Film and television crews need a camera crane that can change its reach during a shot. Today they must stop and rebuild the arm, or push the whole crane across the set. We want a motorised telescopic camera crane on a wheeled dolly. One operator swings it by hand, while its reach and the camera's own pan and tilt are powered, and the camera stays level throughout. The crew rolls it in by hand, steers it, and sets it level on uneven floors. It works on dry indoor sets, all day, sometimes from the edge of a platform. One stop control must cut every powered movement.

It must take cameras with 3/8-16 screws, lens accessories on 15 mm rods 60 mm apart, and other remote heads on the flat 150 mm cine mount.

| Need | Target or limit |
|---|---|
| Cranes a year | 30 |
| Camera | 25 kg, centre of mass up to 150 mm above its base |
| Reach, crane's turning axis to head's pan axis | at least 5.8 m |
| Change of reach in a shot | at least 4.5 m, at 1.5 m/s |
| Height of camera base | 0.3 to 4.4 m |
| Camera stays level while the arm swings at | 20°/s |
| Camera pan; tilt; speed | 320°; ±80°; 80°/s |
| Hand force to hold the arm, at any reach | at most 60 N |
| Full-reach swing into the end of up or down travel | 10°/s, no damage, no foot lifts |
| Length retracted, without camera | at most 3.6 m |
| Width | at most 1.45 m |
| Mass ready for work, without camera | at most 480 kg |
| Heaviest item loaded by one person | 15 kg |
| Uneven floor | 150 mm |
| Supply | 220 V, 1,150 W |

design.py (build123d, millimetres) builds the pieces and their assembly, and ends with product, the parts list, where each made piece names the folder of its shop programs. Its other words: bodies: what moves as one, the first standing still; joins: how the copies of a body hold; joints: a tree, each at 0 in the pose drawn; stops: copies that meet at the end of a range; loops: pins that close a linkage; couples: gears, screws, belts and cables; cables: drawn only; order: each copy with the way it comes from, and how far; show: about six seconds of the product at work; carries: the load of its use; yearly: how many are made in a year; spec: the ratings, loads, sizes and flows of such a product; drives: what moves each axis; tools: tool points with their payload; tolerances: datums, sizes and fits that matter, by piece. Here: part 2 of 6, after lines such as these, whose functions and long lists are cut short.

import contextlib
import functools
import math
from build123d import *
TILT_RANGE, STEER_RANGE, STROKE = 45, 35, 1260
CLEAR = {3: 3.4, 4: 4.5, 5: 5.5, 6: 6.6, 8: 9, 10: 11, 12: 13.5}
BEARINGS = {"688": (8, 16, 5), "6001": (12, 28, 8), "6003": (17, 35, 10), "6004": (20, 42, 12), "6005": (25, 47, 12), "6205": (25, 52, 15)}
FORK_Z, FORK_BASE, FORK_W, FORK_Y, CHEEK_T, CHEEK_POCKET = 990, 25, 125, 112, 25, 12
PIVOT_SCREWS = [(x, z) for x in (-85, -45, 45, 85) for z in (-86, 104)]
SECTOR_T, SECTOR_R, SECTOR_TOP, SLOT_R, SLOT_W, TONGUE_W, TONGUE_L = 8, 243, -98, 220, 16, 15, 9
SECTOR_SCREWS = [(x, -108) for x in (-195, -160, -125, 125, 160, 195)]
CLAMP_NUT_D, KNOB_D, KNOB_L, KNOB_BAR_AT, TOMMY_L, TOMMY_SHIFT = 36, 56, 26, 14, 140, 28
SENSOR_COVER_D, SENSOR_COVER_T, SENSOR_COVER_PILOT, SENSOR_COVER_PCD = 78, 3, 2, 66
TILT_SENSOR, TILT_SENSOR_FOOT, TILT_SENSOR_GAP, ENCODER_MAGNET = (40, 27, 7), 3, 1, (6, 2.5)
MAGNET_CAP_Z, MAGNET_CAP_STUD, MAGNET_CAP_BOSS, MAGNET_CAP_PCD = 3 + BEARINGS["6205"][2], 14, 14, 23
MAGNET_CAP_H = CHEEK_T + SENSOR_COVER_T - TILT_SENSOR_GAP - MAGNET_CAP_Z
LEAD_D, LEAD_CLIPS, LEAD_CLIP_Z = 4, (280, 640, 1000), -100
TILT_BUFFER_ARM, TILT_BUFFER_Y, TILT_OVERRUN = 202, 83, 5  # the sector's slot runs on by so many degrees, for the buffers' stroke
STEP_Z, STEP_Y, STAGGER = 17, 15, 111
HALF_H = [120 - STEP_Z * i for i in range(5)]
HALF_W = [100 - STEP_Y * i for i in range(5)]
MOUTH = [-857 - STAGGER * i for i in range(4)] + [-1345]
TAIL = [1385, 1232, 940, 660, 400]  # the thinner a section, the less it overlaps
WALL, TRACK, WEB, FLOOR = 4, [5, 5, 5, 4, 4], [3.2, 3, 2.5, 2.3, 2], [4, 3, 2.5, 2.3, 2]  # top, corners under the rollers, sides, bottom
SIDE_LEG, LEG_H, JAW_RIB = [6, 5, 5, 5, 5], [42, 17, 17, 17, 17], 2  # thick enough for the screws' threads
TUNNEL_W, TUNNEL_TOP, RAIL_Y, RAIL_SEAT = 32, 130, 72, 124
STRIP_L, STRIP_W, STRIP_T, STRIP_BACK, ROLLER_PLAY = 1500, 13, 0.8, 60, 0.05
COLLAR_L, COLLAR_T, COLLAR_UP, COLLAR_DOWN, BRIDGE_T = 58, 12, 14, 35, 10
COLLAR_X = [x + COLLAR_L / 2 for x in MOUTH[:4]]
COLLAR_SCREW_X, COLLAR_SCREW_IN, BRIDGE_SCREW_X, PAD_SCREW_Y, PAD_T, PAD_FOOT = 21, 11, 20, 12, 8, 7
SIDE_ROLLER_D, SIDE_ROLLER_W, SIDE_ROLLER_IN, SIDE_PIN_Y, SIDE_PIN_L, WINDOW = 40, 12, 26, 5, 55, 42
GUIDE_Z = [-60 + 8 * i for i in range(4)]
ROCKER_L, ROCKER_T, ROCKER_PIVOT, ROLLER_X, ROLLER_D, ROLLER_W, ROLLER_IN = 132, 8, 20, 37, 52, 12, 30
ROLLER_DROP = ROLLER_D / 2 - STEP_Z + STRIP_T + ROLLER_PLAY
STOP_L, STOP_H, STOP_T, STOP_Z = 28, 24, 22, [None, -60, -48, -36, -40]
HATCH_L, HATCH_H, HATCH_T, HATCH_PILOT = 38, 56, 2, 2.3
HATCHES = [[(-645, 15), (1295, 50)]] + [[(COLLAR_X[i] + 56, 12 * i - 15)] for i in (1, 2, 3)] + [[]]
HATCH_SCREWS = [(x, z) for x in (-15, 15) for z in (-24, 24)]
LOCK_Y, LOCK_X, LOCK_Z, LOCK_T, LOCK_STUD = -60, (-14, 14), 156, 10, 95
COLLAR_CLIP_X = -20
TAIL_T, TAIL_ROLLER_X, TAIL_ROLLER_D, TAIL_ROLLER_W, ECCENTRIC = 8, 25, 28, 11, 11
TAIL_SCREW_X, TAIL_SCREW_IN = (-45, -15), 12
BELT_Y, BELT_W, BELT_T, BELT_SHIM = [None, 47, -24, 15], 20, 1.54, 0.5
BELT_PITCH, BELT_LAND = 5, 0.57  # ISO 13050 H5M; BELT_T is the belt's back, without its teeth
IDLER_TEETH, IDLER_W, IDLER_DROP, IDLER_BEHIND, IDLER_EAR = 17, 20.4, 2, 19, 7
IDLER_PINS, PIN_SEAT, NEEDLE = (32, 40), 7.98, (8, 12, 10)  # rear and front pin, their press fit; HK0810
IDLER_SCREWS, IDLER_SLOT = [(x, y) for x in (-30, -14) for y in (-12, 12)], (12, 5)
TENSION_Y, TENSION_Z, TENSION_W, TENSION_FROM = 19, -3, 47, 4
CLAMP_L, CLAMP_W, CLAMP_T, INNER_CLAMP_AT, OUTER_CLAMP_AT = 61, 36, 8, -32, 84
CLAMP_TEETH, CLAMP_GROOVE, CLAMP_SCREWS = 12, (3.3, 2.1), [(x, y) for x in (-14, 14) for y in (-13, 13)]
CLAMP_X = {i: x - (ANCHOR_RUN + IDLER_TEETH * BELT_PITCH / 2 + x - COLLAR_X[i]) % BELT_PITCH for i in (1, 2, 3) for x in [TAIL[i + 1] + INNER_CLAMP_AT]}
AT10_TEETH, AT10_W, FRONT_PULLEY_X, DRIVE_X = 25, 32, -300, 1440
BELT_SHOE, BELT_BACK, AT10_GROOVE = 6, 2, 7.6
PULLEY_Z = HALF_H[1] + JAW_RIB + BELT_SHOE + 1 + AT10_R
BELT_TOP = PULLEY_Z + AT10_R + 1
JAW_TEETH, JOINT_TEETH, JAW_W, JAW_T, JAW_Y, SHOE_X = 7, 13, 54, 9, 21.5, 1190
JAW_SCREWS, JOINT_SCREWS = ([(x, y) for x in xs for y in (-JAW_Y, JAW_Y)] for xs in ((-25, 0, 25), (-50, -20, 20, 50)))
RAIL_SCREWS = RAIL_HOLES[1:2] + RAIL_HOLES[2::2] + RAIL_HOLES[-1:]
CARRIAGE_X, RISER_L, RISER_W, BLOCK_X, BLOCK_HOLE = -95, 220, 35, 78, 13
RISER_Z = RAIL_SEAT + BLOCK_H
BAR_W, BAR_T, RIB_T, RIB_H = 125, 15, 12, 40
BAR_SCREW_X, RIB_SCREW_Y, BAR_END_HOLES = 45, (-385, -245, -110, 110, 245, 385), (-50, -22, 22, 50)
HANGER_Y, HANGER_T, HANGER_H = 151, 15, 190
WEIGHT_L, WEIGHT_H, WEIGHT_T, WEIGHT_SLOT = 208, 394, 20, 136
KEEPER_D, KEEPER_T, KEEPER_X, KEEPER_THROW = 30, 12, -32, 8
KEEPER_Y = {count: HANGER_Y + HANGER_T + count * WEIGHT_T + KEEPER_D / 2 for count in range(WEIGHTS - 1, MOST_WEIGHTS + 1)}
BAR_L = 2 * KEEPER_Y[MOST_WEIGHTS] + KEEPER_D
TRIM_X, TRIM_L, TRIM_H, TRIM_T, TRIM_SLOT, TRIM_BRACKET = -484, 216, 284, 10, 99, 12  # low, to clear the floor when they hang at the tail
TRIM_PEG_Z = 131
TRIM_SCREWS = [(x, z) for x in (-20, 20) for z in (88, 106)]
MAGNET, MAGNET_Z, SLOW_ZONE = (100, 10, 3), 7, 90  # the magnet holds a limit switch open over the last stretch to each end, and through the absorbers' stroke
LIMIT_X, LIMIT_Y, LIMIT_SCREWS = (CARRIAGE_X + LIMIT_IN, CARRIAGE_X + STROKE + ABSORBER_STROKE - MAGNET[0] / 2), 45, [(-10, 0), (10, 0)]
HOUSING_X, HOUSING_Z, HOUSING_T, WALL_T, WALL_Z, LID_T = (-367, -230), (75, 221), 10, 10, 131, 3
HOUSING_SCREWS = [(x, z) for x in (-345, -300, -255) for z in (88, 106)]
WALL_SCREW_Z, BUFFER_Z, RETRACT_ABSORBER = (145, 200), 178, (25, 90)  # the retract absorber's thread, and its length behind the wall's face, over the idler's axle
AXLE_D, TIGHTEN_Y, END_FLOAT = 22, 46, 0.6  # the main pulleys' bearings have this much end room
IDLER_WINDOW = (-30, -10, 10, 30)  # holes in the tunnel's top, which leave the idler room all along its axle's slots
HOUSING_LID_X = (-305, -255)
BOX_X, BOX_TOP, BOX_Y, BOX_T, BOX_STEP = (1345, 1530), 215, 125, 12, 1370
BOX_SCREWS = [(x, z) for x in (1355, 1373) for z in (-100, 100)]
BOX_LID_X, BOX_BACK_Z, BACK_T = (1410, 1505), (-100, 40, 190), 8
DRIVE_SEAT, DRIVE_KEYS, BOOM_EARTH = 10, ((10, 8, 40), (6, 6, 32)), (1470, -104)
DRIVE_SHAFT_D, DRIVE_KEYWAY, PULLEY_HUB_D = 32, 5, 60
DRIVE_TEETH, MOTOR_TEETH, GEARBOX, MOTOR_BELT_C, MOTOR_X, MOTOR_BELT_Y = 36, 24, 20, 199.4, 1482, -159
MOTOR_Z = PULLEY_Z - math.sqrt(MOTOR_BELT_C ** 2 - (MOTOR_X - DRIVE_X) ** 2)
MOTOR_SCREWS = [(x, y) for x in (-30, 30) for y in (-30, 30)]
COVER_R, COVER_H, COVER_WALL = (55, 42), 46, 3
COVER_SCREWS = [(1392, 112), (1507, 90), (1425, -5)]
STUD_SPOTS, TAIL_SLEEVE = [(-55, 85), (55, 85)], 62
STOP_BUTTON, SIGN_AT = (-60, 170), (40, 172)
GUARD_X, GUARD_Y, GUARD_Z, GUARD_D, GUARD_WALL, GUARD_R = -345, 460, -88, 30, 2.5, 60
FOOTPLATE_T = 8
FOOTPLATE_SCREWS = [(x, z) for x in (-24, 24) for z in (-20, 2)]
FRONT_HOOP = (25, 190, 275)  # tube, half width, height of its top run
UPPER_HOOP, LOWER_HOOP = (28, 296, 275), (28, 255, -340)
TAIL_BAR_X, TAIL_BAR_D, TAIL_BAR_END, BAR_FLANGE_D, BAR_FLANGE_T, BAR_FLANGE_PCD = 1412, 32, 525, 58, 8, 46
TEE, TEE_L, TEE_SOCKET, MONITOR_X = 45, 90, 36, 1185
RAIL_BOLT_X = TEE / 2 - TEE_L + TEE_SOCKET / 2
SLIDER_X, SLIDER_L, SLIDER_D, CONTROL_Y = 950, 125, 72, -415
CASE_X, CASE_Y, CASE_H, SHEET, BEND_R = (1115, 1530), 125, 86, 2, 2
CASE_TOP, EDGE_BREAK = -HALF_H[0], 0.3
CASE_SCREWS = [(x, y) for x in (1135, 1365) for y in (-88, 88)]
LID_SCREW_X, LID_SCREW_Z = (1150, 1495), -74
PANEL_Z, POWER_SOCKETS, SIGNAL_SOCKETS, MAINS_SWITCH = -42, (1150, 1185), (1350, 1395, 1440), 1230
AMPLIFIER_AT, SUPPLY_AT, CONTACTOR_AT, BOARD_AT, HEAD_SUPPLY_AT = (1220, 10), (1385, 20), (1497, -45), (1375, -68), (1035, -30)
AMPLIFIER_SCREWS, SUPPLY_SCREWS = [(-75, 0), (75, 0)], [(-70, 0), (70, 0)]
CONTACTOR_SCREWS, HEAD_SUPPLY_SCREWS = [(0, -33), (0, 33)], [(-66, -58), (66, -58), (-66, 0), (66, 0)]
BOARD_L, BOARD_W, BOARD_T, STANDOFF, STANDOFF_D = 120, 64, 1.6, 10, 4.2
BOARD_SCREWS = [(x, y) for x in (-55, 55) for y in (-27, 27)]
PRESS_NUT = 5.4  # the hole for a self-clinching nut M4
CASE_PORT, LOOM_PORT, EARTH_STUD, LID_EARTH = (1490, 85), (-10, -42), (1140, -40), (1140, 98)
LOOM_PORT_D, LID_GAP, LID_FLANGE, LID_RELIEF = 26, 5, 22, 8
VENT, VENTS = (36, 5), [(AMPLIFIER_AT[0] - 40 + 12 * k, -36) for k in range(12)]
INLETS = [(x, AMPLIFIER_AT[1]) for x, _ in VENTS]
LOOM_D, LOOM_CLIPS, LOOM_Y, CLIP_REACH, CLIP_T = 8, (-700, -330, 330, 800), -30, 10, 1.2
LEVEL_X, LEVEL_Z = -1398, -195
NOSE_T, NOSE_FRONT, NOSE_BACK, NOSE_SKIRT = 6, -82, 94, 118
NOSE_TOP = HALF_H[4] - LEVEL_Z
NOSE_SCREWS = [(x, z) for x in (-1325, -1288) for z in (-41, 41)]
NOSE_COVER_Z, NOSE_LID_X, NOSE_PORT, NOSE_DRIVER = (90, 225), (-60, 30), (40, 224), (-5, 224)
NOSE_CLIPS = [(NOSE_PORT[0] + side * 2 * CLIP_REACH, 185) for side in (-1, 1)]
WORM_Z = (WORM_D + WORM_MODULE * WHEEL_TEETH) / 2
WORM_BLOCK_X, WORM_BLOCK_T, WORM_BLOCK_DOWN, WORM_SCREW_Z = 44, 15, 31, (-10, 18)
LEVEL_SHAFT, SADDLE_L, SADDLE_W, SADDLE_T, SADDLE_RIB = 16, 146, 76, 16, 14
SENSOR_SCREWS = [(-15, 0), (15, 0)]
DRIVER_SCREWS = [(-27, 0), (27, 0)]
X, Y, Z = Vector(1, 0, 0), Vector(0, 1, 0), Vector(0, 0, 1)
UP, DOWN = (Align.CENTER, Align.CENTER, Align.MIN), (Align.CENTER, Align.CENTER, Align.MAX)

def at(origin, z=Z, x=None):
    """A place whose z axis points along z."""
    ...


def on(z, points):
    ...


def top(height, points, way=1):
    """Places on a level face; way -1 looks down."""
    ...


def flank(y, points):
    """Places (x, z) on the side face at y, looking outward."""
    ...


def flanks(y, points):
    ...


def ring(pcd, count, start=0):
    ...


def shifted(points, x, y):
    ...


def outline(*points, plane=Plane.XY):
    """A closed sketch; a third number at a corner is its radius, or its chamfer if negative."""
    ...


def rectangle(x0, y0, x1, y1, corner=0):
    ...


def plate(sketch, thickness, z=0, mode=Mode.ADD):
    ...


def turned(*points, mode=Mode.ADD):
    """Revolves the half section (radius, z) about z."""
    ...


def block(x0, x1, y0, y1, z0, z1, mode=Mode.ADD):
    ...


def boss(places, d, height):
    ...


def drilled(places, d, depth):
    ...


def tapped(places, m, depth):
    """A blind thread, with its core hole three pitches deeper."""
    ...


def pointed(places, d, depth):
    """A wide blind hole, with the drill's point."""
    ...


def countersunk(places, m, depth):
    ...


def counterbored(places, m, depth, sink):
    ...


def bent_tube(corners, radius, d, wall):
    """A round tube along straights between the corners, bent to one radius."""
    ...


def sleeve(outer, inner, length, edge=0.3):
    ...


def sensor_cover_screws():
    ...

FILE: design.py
def make_axle_cap():
    with BuildPart() as cap:
        turned((0, 0), (16, 0), (16, 1), (25.5, 1), (25.5, 7, -1), (0, 7))
        countersunk(top(7, [(0, 0)]), 8, 7)
    return cap.part


def make_magnet_cap():
    """Screws into the far tilt axle with a pin spanner, holds the bearing's inner ring and carries the tilt sensor's magnet."""
    r, (d, high) = MAGNET_CAP_BOSS / 2, ENCODER_MAGNET
    with BuildPart() as cap:
        turned((0, -MAGNET_CAP_STUD), (4, -MAGNET_CAP_STUD, -0.8), (4, -2), (3, -2), (3, 0), (16, 0), (16, 4, -0.5), (r, 4), (r, MAGNET_CAP_H, -0.5), (0, MAGNET_CAP_H))
        drilled(top(MAGNET_CAP_H, [(0, 0)]), d + 0.1, high)
        drilled(top(4, ring(MAGNET_CAP_PCD, 2)), 3, 4)
    return cap.part


def make_sensor_cover():
    """Its pilot centres it in the far cheek's bearing seat."""
    pilot, r, hole = (BEARINGS["6205"][1] - 0.1) / 2, SENSOR_COVER_D / 2, MAGNET_CAP_BOSS / 2 + 1
    with BuildPart() as cover:
        turned((hole, -SENSOR_COVER_PILOT), (pilot, -SENSOR_COVER_PILOT, -0.5), (pilot, 0), (r, 0), (r, SENSOR_COVER_T, -0.5), (hole, SENSOR_COVER_T))
        drilled(top(SENSOR_COVER_T, sensor_cover_screws()), CLEAR[4], SENSOR_COVER_T)
        drilled(top(SENSOR_COVER_T, SENSOR_SCREWS), 3, SENSOR_COVER_T + SENSOR_COVER_PILOT)
    return cover.part


def make_tilt_sector():
    reach = TILT_RANGE + TILT_OVERRUN + math.degrees((TONGUE_L / 2 - (SLOT_W - TONGUE_W) / 2) / SLOT_R)
    with BuildPart() as sector:
        with BuildSketch():
            Circle(SECTOR_R)
            with Locations((0, SECTOR_TOP)):
                Rectangle(416, SECTOR_R, align=(Align.CENTER, Align.MAX), mode=Mode.INTERSECT)
            with BuildLine(mode=Mode.PRIVATE) as path:
                CenterArc((0, 0), SLOT_R, -90 - reach, 2 * reach)
            SlotArc(path.edges()[0], SLOT_W, mode=Mode.SUBTRACT)
        extrude(amount=SECTOR_T)
        drilled(top(SECTOR_T, SECTOR_SCREWS), CLEAR[5], SECTOR_T)
    return sector.part


def make_clamp_nut():
    """Lies behind the sector; its tongue runs in the slot and only keeps it from turning."""
    with BuildPart() as nut:
        Cylinder(CLAMP_NUT_D / 2, 10, align=DOWN)
        with BuildSketch():
            SlotCenterToCenter(TONGUE_L, TONGUE_W)
        extrude(amount=SECTOR_T - 1)
        drilled(top(SECTOR_T, [(0, 0)]), 10, 20)
    return nut.part


def make_brake_washer():
    return sleeve(40, 10.3, FORK_Y - HALF_W[0] - SECTOR_T)


def make_tilt_knob():
    stem = CHEEK_T - CHEEK_POCKET + FORK_Y - HALF_W[0] + 10
    with BuildPart() as knob:
        turned((0, -stem), (5, -stem, -0.8), (5, 0), (16, 0), (16, CHEEK_POCKET + 2), (KNOB_D / 2, CHEEK_POCKET + 2, -1), (KNOB_D / 2, CHEEK_POCKET + KNOB_L, -1.5), (0, CHEEK_POCKET + KNOB_L))
        drilled([at((KNOB_D / 2, 0, CHEEK_POCKET + KNOB_BAR_AT), X)], 10.1, KNOB_D)
    return knob.part


def make_tommy_bar():
    r, half = 5, TOMMY_L / 2
    with BuildPart() as bar:
        turned((0, -half), (3, -half, -0.5), (3, 10 - half), (2.3, 10 - half), (2.3, 12 - half), (r, 12 - half), (r, half - 12), (2.3, half - 12), (2.3, half - 10), (3, half - 10), (3, half, -0.5), (0, half))
    return bar.part


# ---- Boom tubes

def tube_section(i):
    """Outside and inside (y, z) of tube i: thin webs, thick where rollers run and screws hold; the main tube has rail seats and a belt tunnel."""
    w, h, web, leg, high, track = HALF_W[i], HALF_H[i], WEB[i], SIDE_LEG[i], LEG_H[i], TRACK[i]
    outer = [(w - 1.5, -h), (w, 1.5 - h), (w, h - 1.5), (w - 1.5, h)]
    band = [(w - t, STOP_Z[i] + z) for t, z in ((web, -6), (WALL, -4), (WALL, 4), (web, 6))] if 0 < i < 4 else []
    inner = [(w - 26, FLOOR[i] - h), (w - 23, track - h), (w - leg, track - h), (w - leg, high - h), (w - web, high + 3 - h), *band, (w - web, h - high - 3), (w - leg, h - high), (w - leg, h - track)]
    if track > WALL:
        inner += [(w - 20, h - track), (w - 22, h - WALL)]
    if i == 1:
        outer += [(JAW_Y + 5, h), (JAW_Y + 4, h + JAW_RIB), (JAW_Y - 4, h + JAW_RIB), (JAW_Y - 5, h)]
    if i == 0:
        outer += [(RAIL_Y + 11, h), (RAIL_Y + 9, RAIL_SEAT), (RAIL_Y - 9, RAIL_SEAT), (RAIL_Y - 11, h), (TUNNEL_W, h), (TUNNEL_W, TUNNEL_TOP - 1.5), (TUNNEL_W - 1.5, TUNNEL_TOP)]
        inner += [(TUNNEL_W - WALL, h - WALL), (TUNNEL_W - WALL, TUNNEL_TOP - WALL)]
    return [half + [(-y, z) for y, z in half[::-1]] for half in (outer, inner)]


def collar_screws(i):
    return [(x, z * (HALF_H[i] - COLLAR_SCREW_IN)) for x in (-COLLAR_SCREW_X, COLLAR_SCREW_X) for z in (-1, 1)]


def tail_screws(i):
    return [(x, z * (HALF_H[i] - TAIL_SCREW_IN)) for x in TAIL_SCREW_X for z in (-1, 1)]


def tail_rollers(i):
    track = HALF_H[i - 1] - TRACK[i - 1] - ROLLER_PLAY - TAIL_ROLLER_D / 2
    return [(TAIL_ROLLER_X, track - STRIP_T), (TAIL_ROLLER_X, -track)]


def stop_screws(i):
    return [(MOUTH[i - 1] - STOP_L / 2 + x, STOP_Z[i]) for x in (-7, 7)]


def boom_tube(i):
    w, h, through = HALF_W[i], HALF_H[i], SIDE_LEG[i] + 1
    outer, inner = tube_section(i)
    with BuildPart() as tube:
        with BuildSketch(Plane.YZ.offset(MOUTH[i])):
            Polygon(*outer, align=None)
            Polygon(*inner, align=None, mode=Mode.SUBTRACT)
        extrude(amount=TAIL[i] - MOUTH[i])
        if i < 4:  # the collar's screws, and windows for its rollers and guide screws
            x = COLLAR_X[i]
            drilled(flanks(w, shifted(collar_screws(i), x, 0)), 5, through)
            drilled(flanks(w, [(x, h - SIDE_ROLLER_IN)]), WINDOW, through)
            drilled(flanks(w, [(x, GUIDE_Z[i])]), 18, through)
            drilled(top(-h, [(x + u, side * (w - ROLLER_IN)) for u in (-21, ROLLER_X - 16, ROLLER_X, ROLLER_X + 16) for side in (-1, 1)], -1), 22, TRACK[i])
            drilled(flank(-w, HATCHES[i]), 25, through)
            drilled(flank(-w, [p for hatch in HATCHES[i] for p in shifted(HATCH_SCREWS, *hatch)]), HATCH_PILOT, through)
        if i > 0:
            drilled(flanks(w, shifted(tail_screws(i), TAIL[i], 0)), CLEAR[5], through)
            drilled(flanks(w, stop_screws(i)), 4, through)
        if 0 < i < 4:  # its own stage belt
            drilled(top(h + JAW_RIB, [(COLLAR_X[i], BELT_Y[i])]), WINDOW, JAW_RIB + TRACK[i])
            drilled(top(h, shifted(IDLER_SCREWS, TAIL[i], BELT_Y[i])), 4, WALL)
        if i < 3:  # clamps of its neighbours' belts
            countersunk(top(h, shifted(CLAMP_SCREWS, MOUTH[i] + OUTER_CLAMP_AT, BELT_Y[i + 1])), 4, WALL + 1)
        if i == 0:
            spots = shifted(CLAMP_SCREWS, MOUTH[i] + OUTER_CLAMP_AT, BELT_Y[i + 1])
            drilled(top(TUNNEL_TOP, spots), 11, TUNNEL_TOP - h - 1)
            with Locations(*top(h, spots)):  # the countersinks run out in the walls beside them
                Cone(1.12 * 4, 5.5, 1, align=UP, mode=Mode.SUBTRACT)
        if i > 1:
            drilled(top(h, shifted(CLAMP_SCREWS, CLAMP_X[i - 1], BELT_Y[i - 1])), 4, WALL + 1)
        if i == 1:
            drilled(top(h + JAW_RIB, shifted(JAW_SCREWS, SHOE_X, 0)), 5, WALL + JAW_RIB)
        if i == 4:
            drilled(flanks(w, NOSE_SCREWS), 5, through)
        if i == 0:
            drilled(flanks(w, PIVOT_SCREWS + HOUSING_SCREWS + BOX_SCREWS + shifted(TRIM_SCREWS, TRIM_X, 0) + shifted(FOOTPLATE_SCREWS, GUARD_X, GUARD_Z)), 6, through)
            drilled(flank(-w, SECTOR_SCREWS), 5, through)
            drilled(flank(w, [(x, LEAD_CLIP_Z) for x in LEAD_CLIPS]), 4, through)
            drilled(top(RAIL_SEAT, [(x, y) for x in RAIL_SCREWS for y in (-RAIL_Y, RAIL_Y)]), 4, RAIL_SEAT - h + WALL)
            drilled(top(TUNNEL_TOP, [(FRONT_PULLEY_X + u, 0) for u in IDLER_WINDOW]), 50, WALL)
            drilled(top(TUNNEL_TOP, shifted(JAW_SCREWS, SHOE_X, 0)), 11, WALL)  # the key reaches the main belt's jaw through these
            drilled(top(h, [p for x in LIMIT_X for p in shifted(LIMIT_SCREWS, x, LIMIT_Y)]), 3, WALL)
            drilled(top(-h, CASE_SCREWS + shifted(HEAD_SUPPLY_SCREWS, *HEAD_SUPPLY_AT) + [(x, LOOM_Y - CLIP_REACH) for x in LOOM_CLIPS], -1), 4, TRACK[i])
            drilled(top(-h, [(x, y) for x, y in unit_screws() if x < TAIL[0]], -1), 10, TRACK[i])
    return tube.part


def make_main_tube():
    return boom_tube(0)


def make_section_1():
    return boom_tube(1)


def make_section_2():
    return boom_tube(2)


def make_section_3():
    return boom_tube(3)


def make_section_4():
    return boom_tube(4)


def make_track_strip():
    with BuildPart() as strip:
        Box(STRIP_L, STRIP_W, STRIP_T, align=(Align.MIN, Align.CENTER, Align.MIN))
    return strip.part


# ---- Collars

def collar_cheek(i):
    h = HALF_H[i]
    with BuildPart() as cheek:
        plate(rectangle(-COLLAR_L / 2, -h - COLLAR_DOWN, COLLAR_L / 2, h + COLLAR_UP, 1.5), COLLAR_T)
        plate(rectangle(-WINDOW / 2 - 1, h - SIDE_ROLLER_IN - 6.3, WINDOW / 2 + 1, h - SIDE_ROLLER_IN + 6.3, 2), COLLAR_T, mode=Mode.SUBTRACT)
        countersunk(top(COLLAR_T, collar_screws(i)), 5, COLLAR_T)
        countersunk(top(COLLAR_T, [(0, -h - ROCKER_PIVOT)]), 8, COLLAR_T)
        drilled(top(COLLAR_T, [(0, GUIDE_Z[i])]), 16, COLLAR_T)
        drilled([at((0, h + COLLAR_UP, SIDE_PIN_Y - ROLLER_PLAY + 0.1), Y)], 6.1, SIDE_PIN_L + 0.2)
        tapped(on(Y, [(x, h + COLLAR_UP, COLLAR_T / 2) for x in (-BRIDGE_SCREW_X, BRIDGE_SCREW_X)]), 5, 12)
        tapped(on(-Y, [(COLLAR_CLIP_X, -h - COLLAR_DOWN, COLLAR_T / 2)]), 4, 7)
    return cheek.part


def bridge_screws(i):
    return [(x, y * (HALF_W[i] + COLLAR_T / 2)) for x in (-BRIDGE_SCREW_X, BRIDGE_SCREW_X) for y in (-1, 1)]


def lock_screws(i):
    return [(LOCK_X[i], LOCK_Y + y) for y in (-9, 9)]


def collar_bridge(i):
    """Joins the cheeks over the tube; its ears reach through the tube's top and carry the stage belt's front idler."""
    w, drop = HALF_W[i] + COLLAR_T, COLLAR_UP + IDLER_DROP
    with BuildPart() as bridge:
        plate(rectangle(-COLLAR_L / 2, -w, COLLAR_L / 2, w, 1.5), BRIDGE_T)
        if i:
            for side in (-1, 1):
                y = BELT_Y[i] + side * (IDLER_W + 0.6 + IDLER_EAR) / 2
                plate(rectangle(-9, y - IDLER_EAR / 2, 9, y + IDLER_EAR / 2, 1.5), drop + 9, -drop - 9)
            drilled([at((0, BELT_Y[i] - 20, -drop), -Y)], PIN_SEAT, 40)
        counterbored(top(BRIDGE_T, bridge_screws(i)), 5, BRIDGE_T, 5)
        tapped(on(-X, [(-COLLAR_L / 2, y, BRIDGE_T / 2) for y in (-PAD_SCREW_Y, PAD_SCREW_Y)]), 4, 10)
        if i < 2:
            drilled(top(BRIDGE_T, lock_screws(i)), 4, BRIDGE_T)
    return bridge.part


def collar_tie(i):
    length = 2 * (HALF_W[i] - ROCKER_T)
    with BuildPart() as tie:
        turned((0, 0), (7, 0, -0.5), (7, length, -0.5), (0, length))
        tapped(top(length, [(0, 0)]) + top(0, [(0, 0)], -1), 8, 18)
    return tie.part


def make_collar_cheek_1():
    return collar_cheek(0)


def make_collar_cheek_2():
    return collar_cheek(1)


def make_collar_cheek_3():
    return collar_cheek(2)


def make_collar_cheek_4():
    return collar_cheek(3)


def make_collar_bridge_1():
    return collar_bridge(0)


def make_collar_bridge_2():
    return collar_bridge(1)


def make_collar_bridge_3():
    return collar_bridge(2)


def make_collar_bridge_4():
    return collar_bridge(3)


def make_collar_tie_1():
    return collar_tie(0)


def make_collar_tie_2():
    return collar_tie(1)


def make_collar_tie_3():
    return collar_tie(2)


def make_collar_tie_4():
    return collar_tie(3)


def make_rocker():
    """Settles with both its rollers under the inner tube, and is then clamped between cheek and tie; y = 0 is the outer tube's underside."""
    half = ROCKER_L / 2
    with BuildPart() as rocker:
        plate(outline((-half, -1.5, -7), (-half, -38, -5), (-22, -38), (-16, -33), (16, -33), (22, -38), (half, -38, -5), (half, -1.5, -7)), ROCKER_T)
        drilled(top(ROCKER_T, [(0, -ROCKER_PIVOT)]), 8.1, ROCKER_T)
        drilled(top(ROCKER_T, [(-ROLLER_X, -ROLLER_DROP), (ROLLER_X, -ROLLER_DROP)]), 8, ROCKER_T)
    return rocker.part


def make_top_pad():
    """Its foot reaches down beside the stage belt."""
    low, foot = 0.6 - STEP_Z - COLLAR_UP - BRIDGE_T / 2, PAD_FOOT / 2
    with BuildPart() as pad:
        plate(outline((-20, 6, 2), (-20, -7, 2), (-foot, -12, 2), (-foot, low, 1), (foot, low, 1), (foot, -12, 2), (20, -7, 2), (20, 6, 2)), PAD_T)
        drilled(top(PAD_T, [(-PAD_SCREW_Y, 0), (PAD_SCREW_Y, 0)]), CLEAR[4], PAD_T)
    return pad.part


def make_stop_block():
    with BuildPart() as stop:
        plate(rectangle(-STOP_L / 2, -STOP_H / 2, STOP_L / 2, STOP_H / 2, 2), STOP_T)
        counterbored(top(STOP_T, [(-7, 0), (7, 0)]), 4, STOP_T, 6)
    return stop.part


def make_hatch():
    with BuildPart() as hatch:
        plate(rectangle(-HATCH_L / 2, -HATCH_H / 2, HATCH_L / 2, HATCH_H / 2, 2), HATCH_T)
        drilled(top(HATCH_T, HATCH_SCREWS), CLEAR[3], HATCH_T)
    return hatch.part


def lock_lug(i):
    """The transport lock's two lugs; for work its screw is backed out of the rear one."""
    high = LOCK_Z - HALF_H[i] - COLLAR_UP - BRIDGE_T
    with BuildPart() as lug:
        plate(outline((-15, 0), (15, 0), (15, high + 8, 2), (-15, high + 8, 2)), LOCK_T)
        drilled(top(LOCK_T, [(0, high)]), 6, LOCK_T)
        drilled(on(Y, [(y, high + 8, LOCK_T / 2) for y in (-9, 9)]), CLEAR[4], high + 8)
    return lug.part


def make_lock_lug():
    return lock_lug(0)


def make_lock_post():
    return lock_lug(1)


# ---- Tail rollers and belt anchors

def tail_plate(i):
    h, inside, front, back = HALF_H[i], HALF_H[i] - max(TRACK) - 0.8, TAIL_SCREW_X[0] - 14, TAIL_ROLLER_X + 20
    upper, lower = tail_rollers(i)
    with BuildPart() as part:
        plate(outline((front, -inside, 3), (3, -inside, 2), (3, -h - 9, 5), (back, -h - 9, 8), (back, h + 9, 8), (3, h + 9, 5), (3, inside, 2), (front, inside, 3)), TAIL_T)
        plate(rectangle(front + 12, 28 - h, 6, h - 28, 10), TAIL_T, mode=Mode.SUBTRACT)
        drilled(top(TAIL_T, tail_screws(i)), 5, TAIL_T)
        drilled(top(TAIL_T, [upper]), 8, TAIL_T)
        drilled(top(TAIL_T, [lower]), ECCENTRIC + 0.1, TAIL_T)
        drilled(top(TAIL_T, [(TAIL_ROLLER_X, 0)]), 10, TAIL_T)
    return part.part


def make_tail_plate_1():
    return tail_plate(1)


def make_tail_plate_2():
    return tail_plate(2)


def make_tail_plate_3():
    return tail_plate(3)


def make_tail_plate_4():
    return tail_plate(4)


def make_idler_fork():
    """Two screws push it off the tube's end to tighten the belt; four in slots hold it down."""
    inner, wide = IDLER_W / 2 + 0.3, TENSION_W / 2
    outer, tip = inner + IDLER_EAR, IDLER_BEHIND + 9
    half = [(-40, outer, 3), (TENSION_FROM, outer, 2.5), (TENSION_FROM, wide), (tip, wide), (tip, inner), (0, inner, 3)]
    with BuildPart() as fork:
        plate(outline(*half, *[(x, -y, *r) for x, y, *r in half[::-1]]), 6)
        for side in (-1, 1):
            block(TENSION_FROM, tip, side * inner, side * wide, -IDLER_DROP - 9, 0)
        with BuildSketch():
            with Locations(*IDLER_SCREWS):
                SlotOverall(*IDLER_SLOT)
        extrude(amount=6, mode=Mode.SUBTRACT)
        drilled([at((IDLER_BEHIND, -wide, -IDLER_DROP), -Y)], PIN_SEAT, TENSION_W)
        drilled(on(X, [(tip, y, TENSION_Z) for y in (-TENSION_Y, TENSION_Y)]), 5, tip - TENSION_FROM)
    return fork.part


def make_belt_shim():
    """Lies between belt and tube at each clamp, so that the belt runs clear of the tubes elsewhere."""
    with BuildPart() as shim:
        plate(rectangle(-CLAMP_L / 2, -CLAMP_W / 2, CLAMP_L / 2, CLAMP_W / 2, 3), BELT_SHIM)
        drilled(top(BELT_SHIM, CLAMP_SCREWS), CLEAR[4], BELT_SHIM)
    return shim.part


def clamp_grooves(z):
    """Grooves for the stage belt's teeth, right across a clamp from the height z up."""
    width, depth = CLAMP_GROOVE
    with Locations((0, 0, z)), GridLocations(BELT_PITCH, 0, CLAMP_TEETH, 1):
        Box(width, 2 * CLAMP_W, depth, align=UP, mode=Mode.SUBTRACT)


def make_belt_clamp():
    """Takes both ends of the open belt, six teeth of each."""
    with BuildPart() as clamp:
        plate(rectangle(-CLAMP_L / 2, -CLAMP_W / 2 - 1, CLAMP_L / 2, CLAMP_W / 2 + 1, 1), CLAMP_T)
        clamp_grooves(0)
        countersunk(top(CLAMP_T, CLAMP_SCREWS), 4, CLAMP_T)
    return clamp.part


def make_belt_anchor():
    with BuildPart() as anchor:
        plate(rectangle(-CLAMP_L / 2, -CLAMP_W / 2, CLAMP_L / 2, CLAMP_W / 2, 1), CLAMP_T)
        clamp_grooves(CLAMP_T - CLAMP_GROOVE[1])
        drilled(top(CLAMP_T, CLAMP_SCREWS), 4, CLAMP_T)
    return anchor.part


def make_belt_shoe():
    with BuildPart() as shoe:
        plate(rectangle(-5 * JAW_TEETH, -JAW_W / 2, 5 * JAW_TEETH, JAW_W / 2, 3), BELT_SHOE)
        drilled(top(BELT_SHOE, JAW_SCREWS), CLEAR[5], BELT_SHOE)
    return shoe.part


def belt_jaw(teeth, screws, hole):
    """Bears on its two edges; between them lie the AT10 belt's back and, in the grooves, its teeth."""
    half, end = AT10_W / 2 + 0.5, 5 * teeth + 1
    with BuildPart() as jaw:
        Box(2 * end, JAW_W, JAW_T, align=UP)
        block(-end, end, -half, half, 0, BELT_BACK, Mode.SUBTRACT)
        for k in range(teeth):
            x = 10 * k - 5 * (teeth - 1)
            plate(rectangle(x - AT10_GROOVE / 2, -half, x + AT10_GROOVE / 2, half, 1.6), 2.6, BELT_BACK, Mode.SUBTRACT)
        drilled(top(JAW_T, screws), hole, JAW_T)
    return jaw.part


def make_section_jaw():
    return belt_jaw(JAW_TEETH, JAW_SCREWS, CLEAR[5])


def make_carriage_jaw():
    """Takes both ends of the open belt, six teeth of each."""
    return belt_jaw(JOINT_TEETH, JOINT_SCREWS, 5)


# ---- Carriage and weights

def block_screws():
    return [(x + u, v) for x in (-BLOCK_X, BLOCK_X) for u in (-BLOCK_HOLE, BLOCK_HOLE) for v in (-BLOCK_HOLE, BLOCK_HOLE)]


def make_carriage_riser():
    high = BELT_TOP - RISER_Z
    with BuildPart() as riser:
        plate(rectangle(-RISER_L / 2, -RISER_W / 2 - 1, RISER_L / 2, RISER_W / 2 + 1, 2), high)
        counterbored(top(high, block_screws()), 4, high, high - 26)
        tapped(top(high, [(-BAR_SCREW_X, 0), (BAR_SCREW_X, 0)]), 8, 18)
        with BuildSketch(Plane.XZ.offset(RISER_W / 2 + 1)):  # the limit magnet's pocket, which looks inward
            with Locations((0, MAGNET_Z)):
                SlotCenterToCenter(MAGNET[0], MAGNET[1] + 0.2)
        extrude(amount=-MAGNET[2], mode=Mode.SUBTRACT)
    return riser.part


def bar_screws(y):
    return [(x, side * y) for x in (-BAR_SCREW_X, BAR_SCREW_X) for side in (-1, 1)]


def make_weight_keeper():
    """An eccentric: turned against the outer plate and screwed down, it presses the stack to the hanger."""
    with BuildPart() as keeper:
        with Locations((KEEPER_THROW, 0)):
            Cylinder(KEEPER_D / 2, KEEPER_T, align=UP)
        drilled(top(KEEPER_T, [(0, 0)]), CLEAR[8], KEEPER_T)
    return keeper.part


def make_weight_bar():
    """Has a hole for the keeper behind each number of plates, and across the rib one for each half step."""
    with BuildPart() as bar:
        plate(rectangle(-BAR_W / 2, -BAR_L / 2, BAR_W / 2, BAR_L / 2, 2), BAR_T)
        countersunk(top(BAR_T, bar_screws(RAIL_Y) + bar_screws(HANGER_Y + HANGER_T / 2)), 8, BAR_T)
        drilled(top(BAR_T, JOINT_SCREWS), CLEAR[5], BAR_T)
        drilled(top(BAR_T, [(KEEPER_X, side * y) for y in KEEPER_Y.values() for side in (-1, 1)]), 8, BAR_T)
        drilled(top(BAR_T, [(-KEEPER_X, side * (y - WEIGHT_T / 2)) for y in KEEPER_Y.values() for side in (-1, 1)]), 8, BAR_T)
        drilled(flanks(BAR_L / 2, [(x, BAR_T / 2) for x in BAR_END_HOLES]), 9, 15)
        countersunk(top(0, [(0, y) for y in RIB_SCREW_Y], -1), 6, BAR_T)
    return bar.part


def make_weight_rib():
    with BuildPart() as rib:
        plate(outline((-BAR_L / 2, 0), (BAR_L / 2, 0), (BAR_L / 2, RIB_H, -6), (-BAR_L / 2, RIB_H, -6)), RIB_T)
        tapped(on(-Y, [(y, 0, RIB_T / 2) for y in RIB_SCREW_Y]), 6, 14)
    return rib.part


def make_weight_hanger():
    with BuildPart() as hanger:
        plate(outline((-BAR_W / 2, 0), (-BAR_W / 2, -HANGER_H, 12), (BAR_W / 2, -HANGER_H, 12), (BAR_W / 2, 0)), HANGER_T)
        plate(rectangle(-32, 28 - HANGER_H, 32, -36, 15), HANGER_T, mode=Mode.SUBTRACT)
        tapped(on(Y, [(x, 0, HANGER_T / 2) for x in (-BAR_SCREW_X, BAR_SCREW_X)]), 8, 18)
    return hanger.part


def slotted_weight(length, height, thickness, slot):
    """A plate with a T-slot at each end, so that it hangs either way up; slot is the height of the face that bears."""
    a, b, low, high = BAR_W / 2 + 1, RIB_T / 2 + 2, slot - BAR_T - 2, slot + RIB_H + 2
    with BuildPart() as weight:
        plate(rectangle(-length / 2, -height / 2, length / 2, height / 2, 3), thickness)
        for way in (-1, 1):
            plate(outline(*[(x, way * y) for x, y in ((-a, low), (a, low), (a, slot), (b, slot), (b, min(high, height / 2 - 12)), (-b, min(high, height / 2 - 12)), (-b, slot), (-a, slot))]), thickness, mode=Mode.SUBTRACT)
        drilled(top(thickness, [(0, 0)]), 18, thickness)
    return weight.part


def make_weight():
    return slotted_weight(WEIGHT_L, WEIGHT_H, WEIGHT_T, WEIGHT_SLOT)


def make_thin_weight():
    return slotted_weight(WEIGHT_L, WEIGHT_H, WEIGHT_T / 2, WEIGHT_SLOT)


def make_trim_weight():
    """Trims the retracted boom: from its peg in front it goes, for a camera, under the knobs at the tail, and spare plates with it."""
    return slotted_weight(TRIM_L, TRIM_H, TRIM_T, TRIM_SLOT)


def make_trim_bracket():
    with BuildPart() as bracket:
        plate(outline((-32, 76, 4), (32, 76, 4), (32, TRIM_PEG_Z + 20, 20), (-32, TRIM_PEG_Z + 20, 20)), TRIM_BRACKET)
        countersunk(top(TRIM_BRACKET, TRIM_SCREWS), 6, TRIM_BRACKET)
        drilled(top(TRIM_BRACKET, [(0, TRIM_PEG_Z)]), 12, TRIM_BRACKET)
    return bracket.part


def make_trim_washer():
    return sleeve(38, 12.5, 8, 1.5)


def make_tail_sleeve():
    """Stands on a tail knob's stud where no plates hang."""
    return sleeve(14, 8.5, TAIL_SLEEVE)


def make_slider():
    """Fine trim: slides on the guard rail, set by a knob."""
    with BuildPart() as slider:
        add(sleeve(SLIDER_D, GUARD_D + 0.5, SLIDER_L, 2))
        drilled([at((0, SLIDER_D / 2, SLIDER_L / 2), Y)], 8, SLIDER_D / 2)
    return slider.part


# ---- Front belt housing

def wall_screws(x):
    return [(x, z) for z in WALL_SCREW_Z]


def make_housing_side():
    (x0, x1), (z0, z1) = HOUSING_X, HOUSING_Z
    with BuildPart() as part:
        plate(rectangle(x0, z0, x1, z1, 1.5), HOUSING_T)
        drilled(top(HOUSING_T, HOUSING_SCREWS), CLEAR[6], HOUSING_T)
        drilled(top(HOUSING_T, wall_screws(x0 + WALL_T / 2) + wall_screws(x1 - WALL_T / 2)), CLEAR[5], HOUSING_T)
        with BuildSketch():  # the idler's axle slides forward to tighten the belt
            with Locations((FRONT_PULLEY_X, PULLEY_Z)):
                SlotCenterToCenter(12, 10.2)
        extrude(amount=HOUSING_T, mode=Mode.SUBTRACT)
        tapped(on(Y, [(x, z1, HOUSING_T / 2) for x in HOUSING_LID_X]), 4, 9)
    return part.part


def cross_wall(half, high, thread=0, tightens=False):
    """Stands across the top of the main tube; with a thread it takes two buffers and lets the belt through."""
    with BuildPart() as wall:
        plate(rectangle(-half, WALL_Z, half, high, 1.5), WALL_T)
        tapped([at((side * half, z, WALL_T / 2), X * side) for side in (-1, 1) for z in WALL_SCREW_Z], 5, 12)
        if thread:
            plate(rectangle(-AT10_W / 2 - 3, BELT_TOP - 8, AT10_W / 2 + 3, BELT_TOP + 3, 2), WALL_T, mode=Mode.SUBTRACT)  # too narrow for a finger
            drilled(top(WALL_T, [(-RAIL_Y, BUFFER_Z), (RAIL_Y, BUFFER_Z)]), thread, WALL_T)
        if tightens:  # two screws push the idler's axle forward
            drilled(top(WALL_T, [(-TIGHTEN_Y, PULLEY_Z), (TIGHTEN_Y, PULLEY_Z)]), 8, WALL_T)
    return wall.part


def make_housing_front():
    return cross_wall(HALF_W[0], HOUSING_Z[1])


def make_housing_back():
    return cross_wall(HALF_W[0], HOUSING_Z[1], RETRACT_ABSORBER[0], True)


def make_buffer_wall():
    return cross_wall(BOX_Y, BOX_TOP, 10)

def lid_screws(xs, y):
    return [(x, side * y) for x in xs for side in (-1, 1)]


def lid(x0, x1, half, screws, m=4):
    with BuildPart() as part:
        plate(rectangle(x0, -half, x1, half, 1.5), LID_T)
        drilled(top(LID_T, screws), CLEAR[m], LID_T)
    return part.part


def make_housing_lid():
    return lid(*HOUSING_X, HALF_W[0] + HOUSING_T, lid_screws(HOUSING_LID_X, HALF_W[0] + HOUSING_T / 2))


def make_idler_axle():
    half = HALF_W[0]
    with BuildPart() as axle:
        turned((0, -half), (AXLE_D / 2, -half, -0.5), (AXLE_D / 2, -19, -0.3), (8.5, -19), (8.5, half, -0.5), (0, half))
        tapped(top(half, [(0, 0)]) + top(-half, [(0, 0)], -1), 10, 20)
    return axle.part


def make_idler_sleeve():
    return sleeve(AXLE_D, 17.5, HALF_W[0] - 19 - END_FLOAT)


# ---- Tail box

def bar_flange_screws():
    return shifted(ring(BAR_FLANGE_PCD, 3, 90), TAIL_BAR_X, GUARD_Z)


def box_side(near):
    """A side plate of the tail box; the bearing goes in from inside."""
    (x0, x1), low, face = BOX_X, -HALF_H[0], 0 if near else BOX_T
    with BuildPart() as part:
        plate(outline((x0, low, 1.5), (x1, low, 1.5), (x1, BOX_TOP, 1.5), (BOX_STEP, BOX_TOP, 1.5), (BOX_STEP, -low, 6), (x0, -low, 1.5)), BOX_T)
        drilled(top(face, [(DRIVE_X, PULLEY_Z)], -1 if near else 1), BEARINGS["6004"][1], DRIVE_SEAT)
        drilled(top(BOX_T, [(DRIVE_X, PULLEY_Z)]), 35, BOX_T)
        drilled(top(BOX_T, BOX_SCREWS), CLEAR[6], BOX_T)
        countersunk(top(BOX_T - face, wall_screws(TAIL[0] + WALL_T / 2), 1 if near else -1), 5, BOX_T)
        drilled(top(BOX_T, bar_flange_screws()), 6, BOX_T)
        tapped(on(Y, [(x, BOX_TOP, BOX_T / 2) for x in BOX_LID_X]) + on(X, [(x1, z, BOX_T / 2) for z in BOX_BACK_Z]), 4, 9)
        if near:  # the servo shifts 1 mm each way to tighten its belt, and comes out backward through the slot
            drilled(top(BOX_T, [(MOTOR_X, MOTOR_Z)]), 62, BOX_T)
            block(MOTOR_X, x1, MOTOR_Z - 13, MOTOR_Z + 13, 0, BOX_T, Mode.SUBTRACT)
            drilled(top(BOX_T, shifted(MOTOR_SCREWS, MOTOR_X, MOTOR_Z)), 8, BOX_T)
            drilled(top(BOX_T, shifted(MOTOR_SCREWS, MOTOR_X, MOTOR_Z)), 14, 8)
            drilled(top(BOX_T, COVER_SCREWS), 4, BOX_T)
        else:
            drilled(top(BOX_T, [BOOM_EARTH]), 4, BOX_T)
    return part.part


def make_drive_side():
    return box_side(True)


def make_far_side():
    return box_side(False)


def make_box_spacer():
    with BuildPart() as spacer:
        block(BOX_X[0], TAIL[0], -HALF_H[0], HALF_H[0], 0, BOX_Y - HALF_W[0])
        drilled(top(BOX_Y - HALF_W[0], BOX_SCREWS), CLEAR[6], BOX_Y - HALF_W[0])
    return spacer.part


def make_box_lid():
    return lid(BOX_STEP, BOX_X[1], BOX_Y + BOX_T, lid_screws(BOX_LID_X, BOX_Y + BOX_T / 2))


def back_screws():
    return [(side * (BOX_Y + BOX_T / 2), z) for z in BOX_BACK_Z for side in (-1, 1)]


def make_box_back():
    with BuildPart() as back:
        plate(rectangle(-BOX_Y - BOX_T, -HALF_H[0], BOX_Y + BOX_T, BOX_TOP + LID_T, 1.5), BACK_T)
        drilled(top(BACK_T, back_screws()), CLEAR[4], BACK_T)
        drilled(top(BACK_T, STUD_SPOTS), 8, BACK_T)
        drilled(top(BACK_T, [STOP_BUTTON]), 22.5, BACK_T)
    return back.part


def make_speed_sign():
    """Printed in black: SLOW THE ARM BEFORE EACH END."""
    with BuildPart() as sign:
        plate(rectangle(-60, -20, 60, 20, 3), 1)
    return sign.part


def make_drive_shaft():
    far, end = BOX_Y + DRIVE_SEAT, 20 - MOTOR_BELT_Y
    shoulder, middle = far - BEARINGS["6004"][2], DRIVE_SHAFT_D / 2
    step = shoulder - 5  # the bearings' shoulders touch their inner rings only
    with BuildPart() as shaft:
        turned((0, END_FLOAT - far), (10, END_FLOAT - far, -0.5), (10, END_FLOAT - shoulder), (12.5, END_FLOAT - shoulder, -0.8), (12.5, -step), (middle, -step, -1),
               (middle, step, -1), (12.5, step), (12.5, shoulder, -0.8), (10, shoulder), (10, end, -0.5), (0, end))
        for (z, r, depth), (w, _, length) in zip(((7, middle, DRIVE_KEYWAY), (-MOTOR_BELT_Y, 10, 3.5)), DRIVE_KEYS):  # DIN 6885 keyways
            with BuildSketch(Plane(origin=(r - depth, 0, z), x_dir=Z, z_dir=X)):
                SlotOverall(length, w)
            extrude(amount=depth, mode=Mode.SUBTRACT)
    return shaft.part


def cover_outline(inset):
    (big, small), a, b = COVER_R, Vector(DRIVE_X, PULLEY_Z), Vector(MOTOR_X, MOTOR_Z)
    turn = math.degrees(math.acos((big - small) / MOTOR_BELT_C))
    left, right, along = [(b - a).normalized().rotate(Axis.Z, t) for t in (turn, -turn, 0)]
    big, small = big - inset, small - inset
    with BuildSketch() as sketch:
        with BuildLine():
            ThreePointArc(a + left * big, a - along * big, a + right * big)
            Line(a + right * big, b + right * small)
            ThreePointArc(b + right * small, b + along * small, b + left * small)
            Line(b + left * small, a + left * big)
        make_face()
    return sketch.sketch


def make_belt_cover():
    with BuildPart() as cover:
        plate(cover_outline(0), COVER_H)
        chamfer(cover.edges().group_by(Axis.Z)[-1], 1.5)
        plate(cover_outline(COVER_WALL), COVER_H - COVER_WALL, mode=Mode.SUBTRACT)
        boss(top(0, COVER_SCREWS), 15, COVER_H)
        plate(cover_outline(COVER_WALL), COVER_H - COVER_WALL, mode=Mode.SUBTRACT)
        counterbored(top(COVER_H, COVER_SCREWS), 4, COVER_H, 4)
    return cover.part


# ---- Guards

def rail_corners():
    return [(0, HALF_W[0] + FOOTPLATE_T, 0), (0, GUARD_Y, 0), (TAIL_BAR_X + TEE / 2 - TEE_L + TEE_SOCKET - GUARD_X, GUARD_Y, 0)]


def make_guard_rail():
    with BuildPart() as rail:
        add(bent_tube(rail_corners(), GUARD_R, GUARD_D, GUARD_WALL))
        drilled(top(GUARD_D / 2, [(TAIL_BAR_X + RAIL_BOLT_X - GUARD_X, GUARD_Y)]), CLEAR[6], GUARD_D)
    return rail.part


def make_rail_foot():
    with BuildPart() as foot:
        plate(rectangle(-33, -29, 33, 29, 4), FOOTPLATE_T)
        drilled(top(FOOTPLATE_T, FOOTPLATE_SCREWS), CLEAR[6], FOOTPLATE_T)
    return foot.part


def hoop_corners(size, stands_on):
    d, half, z = size
    start, high = math.sqrt(stands_on ** 2 - d ** 2) / 2, abs(z - GUARD_Z)
    return [(0, -half, start), (0, -half, high), (0, half, high), (0, half, start)]


def hoop(size, stands_on):
    """A bow across the boom, its ends notched to the tube that it is welded on."""
    with BuildPart() as part:
        add(bent_tube(hoop_corners(size, stands_on), GUARD_R, size[0], GUARD_WALL))
        Cylinder(stands_on / 2, 3 * size[1], rotation=(90, 0, 0), mode=Mode.SUBTRACT)
    return part.part


def make_front_hoop():
    return hoop(FRONT_HOOP, GUARD_D)


def make_upper_hoop():
    return hoop(UPPER_HOOP, TAIL_BAR_D)


def make_lower_hoop():
    return hoop(LOWER_HOOP, TAIL_BAR_D)


def make_tail_bar():
    root = BOX_Y + BOX_T + BAR_FLANGE_T
    with BuildPart() as bar:
        with BuildSketch():
            Circle(TAIL_BAR_D / 2)
            Circle(TAIL_BAR_D / 2 - 3, mode=Mode.SUBTRACT)
        extrude(amount=TAIL_BAR_END - root)
        drilled(flank(TAIL_BAR_D / 2, [(0, GUARD_Y - root)]), CLEAR[6], TAIL_BAR_D)
    return bar.part


def make_bar_flange():
    with BuildPart() as flange:
        Cylinder(BAR_FLANGE_D / 2, BAR_FLANGE_T, align=UP)
        drilled(top(BAR_FLANGE_T, ring(BAR_FLANGE_PCD, 3, 90)), CLEAR[6], BAR_FLANGE_T)
    return flange.part


def make_rail_tee():
    """Joins a guard rail to the tail bar; a screw goes right through each."""
    front = TEE / 2 - TEE_L
    with BuildPart() as tee:
        block(front, TEE / 2, -TEE / 2, TEE / 2, -TEE / 2, TEE / 2)
        drilled(flank(TEE / 2, [(0, 0)]), TAIL_BAR_D + 0.5, TEE)
        pointed([at((front, 0, 0), -X)], GUARD_D + 0.5, TEE_SOCKET)
        drilled(top(-TEE / 2, [(0, 0), (RAIL_BOLT_X, 0)], -1), CLEAR[6], TEE / 2)
        drilled(top(TEE / 2, [(0, 0), (RAIL_BOLT_X, 0)]), 6, TEE / 2)
    return tee.part


# ---- Electronics box: z = 0 is the boom's underside

def channel(half, depth, x0, x1):
    """A sheet folded to a U that opens downward."""
    r, t = BEND_R, SHEET
    with BuildPart() as part:
        extrude(outline((-half, -depth), (-half, 0, r + t), (half, 0, r + t), (half, -depth), (half - t, -depth), (half - t, -t, r), (t - half, -t, r), (t - half, -depth), plane=Plane.YZ.offset(x0)), amount=x1 - x0, dir=X)
    return part.part


def unit_screws():
    return shifted(AMPLIFIER_SCREWS, *AMPLIFIER_AT) + shifted(SUPPLY_SCREWS, *SUPPLY_AT) + shifted(CONTACTOR_SCREWS, *CONTACTOR_AT)


def case_holes():
    """Places and diameter of the plain holes, in the top and in both walls."""
    near = lambda xs: [(x, -CASE_Y, PANEL_Z) for x in xs]
    screws = [(x, y, 0) for x, y in CASE_SCREWS] + [(x, y, LID_SCREW_Z) for x in LID_SCREW_X for y in (-CASE_Y, CASE_Y)] + [(EARTH_STUD[0], CASE_Y, EARTH_STUD[1])]
    return [(screws, CLEAR[4]), ([(x, y, 0) for x, y in unit_screws()], PRESS_NUT), ([(x, y, 0) for x, y in shifted(BOARD_SCREWS, *BOARD_AT)], STANDOFF_D), ([(*CASE_PORT, 0)], 40),
            (near(POWER_SOCKETS + (MAINS_SWITCH,)), 22.2), (near(SIGNAL_SOCKETS), 16.2)]


def deburred(sheet):
    """A folded sheet with the edges between its cut rim and its two faces broken."""
    across = lambda edge: edge.geom_type == GeomType.LINE and abs(edge.length - SHEET) < 0.01
    with BuildPart() as part:
        add(sheet)
        rims = [face for face in part.faces().filter_by(GeomType.PLANE) if any(map(across, face.edges()))]
        chamfer([edge for face in rims for edge in face.edges() if not across(edge)], EDGE_BREAK)
    return part.part


def make_case():
    with BuildPart() as case:
        add(deburred(channel(CASE_Y, CASE_H, *CASE_X)))
        for spots, d in case_holes():
            drilled([at((x, y, z), Y * y if z else Z) for x, y, z in spots], d, SHEET)
        with BuildSketch(Plane.XZ.offset(-CASE_Y)):
            with Locations(*VENTS):
                SlotOverall(*VENT, rotation=90)
        extrude(amount=SHEET, mode=Mode.SUBTRACT)
        chamfer(case.edges(Select.LAST).filter_by(Axis.Y, reverse=True), EDGE_BREAK)
    return case.part


def make_case_lid():
    """Floor and both ends; low flanges take the screws. Air comes in through the floor and leaves by the slots in the case."""
    (x0, x1), r, t, half = CASE_X, BEND_R, SHEET, CASE_Y - SHEET
    floor, rim = -CASE_H, LID_FLANGE - CASE_H
    with BuildPart() as part:
        ends = outline((x0, -LID_GAP), (x0, floor, r + t), (x1, floor, r + t), (x1, -LID_GAP), (x1 - t, -LID_GAP), (x1 - t, floor + t, r), (x0 + t, floor + t, r), (x0 + t, -LID_GAP), plane=Plane.XZ)
        add(deburred(extrude(ends, amount=half - r - t, both=True, mode=Mode.PRIVATE)))
        flanges = outline((-half, rim), (-half, floor, r + t), (half, floor, r + t), (half, rim), (half - t, rim), (half - t, floor + t, r), (t - half, floor + t, r), (t - half, rim), plane=Plane.YZ.offset(x0 + LID_RELIEF))
        add(deburred(extrude(flanges, amount=x1 - x0 - 2 * LID_RELIEF, dir=X, mode=Mode.PRIVATE)))
        drilled(flanks(half, [(x, LID_SCREW_Z) for x in LID_SCREW_X]), PRESS_NUT, SHEET)
        drilled(top(floor + t, [LID_EARTH]), CLEAR[4], SHEET)
        with BuildSketch(Plane.XY.offset(floor)):
            with Locations(*INLETS):
                SlotOverall(*VENT, rotation=90)
        extrude(amount=SHEET, mode=Mode.SUBTRACT)
        chamfer(part.edges(Select.LAST).filter_by(Axis.Z, reverse=True), EDGE_BREAK)
        drilled([at((x0, *LOOM_PORT), -X)], LOOM_PORT_D, SHEET)
    return part.part


def make_main_board():
    with BuildPart() as board:
        plate(rectangle(-BOARD_L / 2, -BOARD_W / 2, BOARD_L / 2, BOARD_W / 2), BOARD_T)
        drilled(top(BOARD_T, BOARD_SCREWS), 3.2, BOARD_T)
    return board.part


# ---- Levelling nose

def worm_screws():
    return [(side * (WORM_BLOCK_X + WORM_BLOCK_T / 2), WORM_Z + z) for side in (-1, 1) for z in WORM_SCREW_Z]


def make_nose_side():
    """The levelling pivot is its origin."""
    heel, waist = NOSE_SCREWS[-1][0] + 16 - LEVEL_X, 76
    with BuildPart() as part:
        with BuildSketch():
            with BuildLine():
                Polyline((NOSE_FRONT, waist), (NOSE_FRONT, NOSE_TOP), (heel, NOSE_TOP), (heel, NOSE_TOP - 2 * HALF_H[4]), (NOSE_BACK, NOSE_TOP - 2 * HALF_H[4]), (NOSE_BACK, waist))
                RadiusArc((NOSE_BACK, waist), (NOSE_SKIRT + 6, 2), 120)
                Line((NOSE_SKIRT + 6, 2), (6 - NOSE_SKIRT, 2))
                RadiusArc((6 - NOSE_SKIRT, 2), (NOSE_FRONT, waist), 120)
            make_face()
            Circle(28)
        extrude(amount=NOSE_T)
        drilled(top(NOSE_T, [(0, 0)]), LEVEL_SHAFT + 2, NOSE_T)
        drilled(top(NOSE_T, shifted(NOSE_SCREWS, -LEVEL_X, -LEVEL_Z)), CLEAR[5], NOSE_T)
        drilled(top(NOSE_T, worm_screws()), 7, NOSE_T)  # wide, to set the worm's backlash
        drilled(top(NOSE_T, NOSE_CLIPS), 4, NOSE_T)
        drilled(top(NOSE_T, [NOSE_PORT]), 20, NOSE_T)
        drilled(top(NOSE_T, shifted(DRIVER_SCREWS, *NOSE_DRIVER)), 3, NOSE_T)
        tapped(on(-X, [(NOSE_FRONT, z, NOSE_T / 2) for z in NOSE_COVER_Z]) + on(Y, [(x, NOSE_TOP, NOSE_T / 2) for x in NOSE_LID_X]), 3, 7)
    return part.part


def make_nose_lid():
    return lid(NOSE_FRONT, NOSE_BACK, HALF_W[4] + NOSE_T + 1, lid_screws(NOSE_LID_X, HALF_W[4] + NOSE_T / 2), 3)


def make_nose_front():
    return lid(76, NOSE_TOP + LID_T, HALF_W[4] + NOSE_T + 1, lid_screws(NOSE_COVER_Z, HALF_W[4] + NOSE_T / 2), 3)
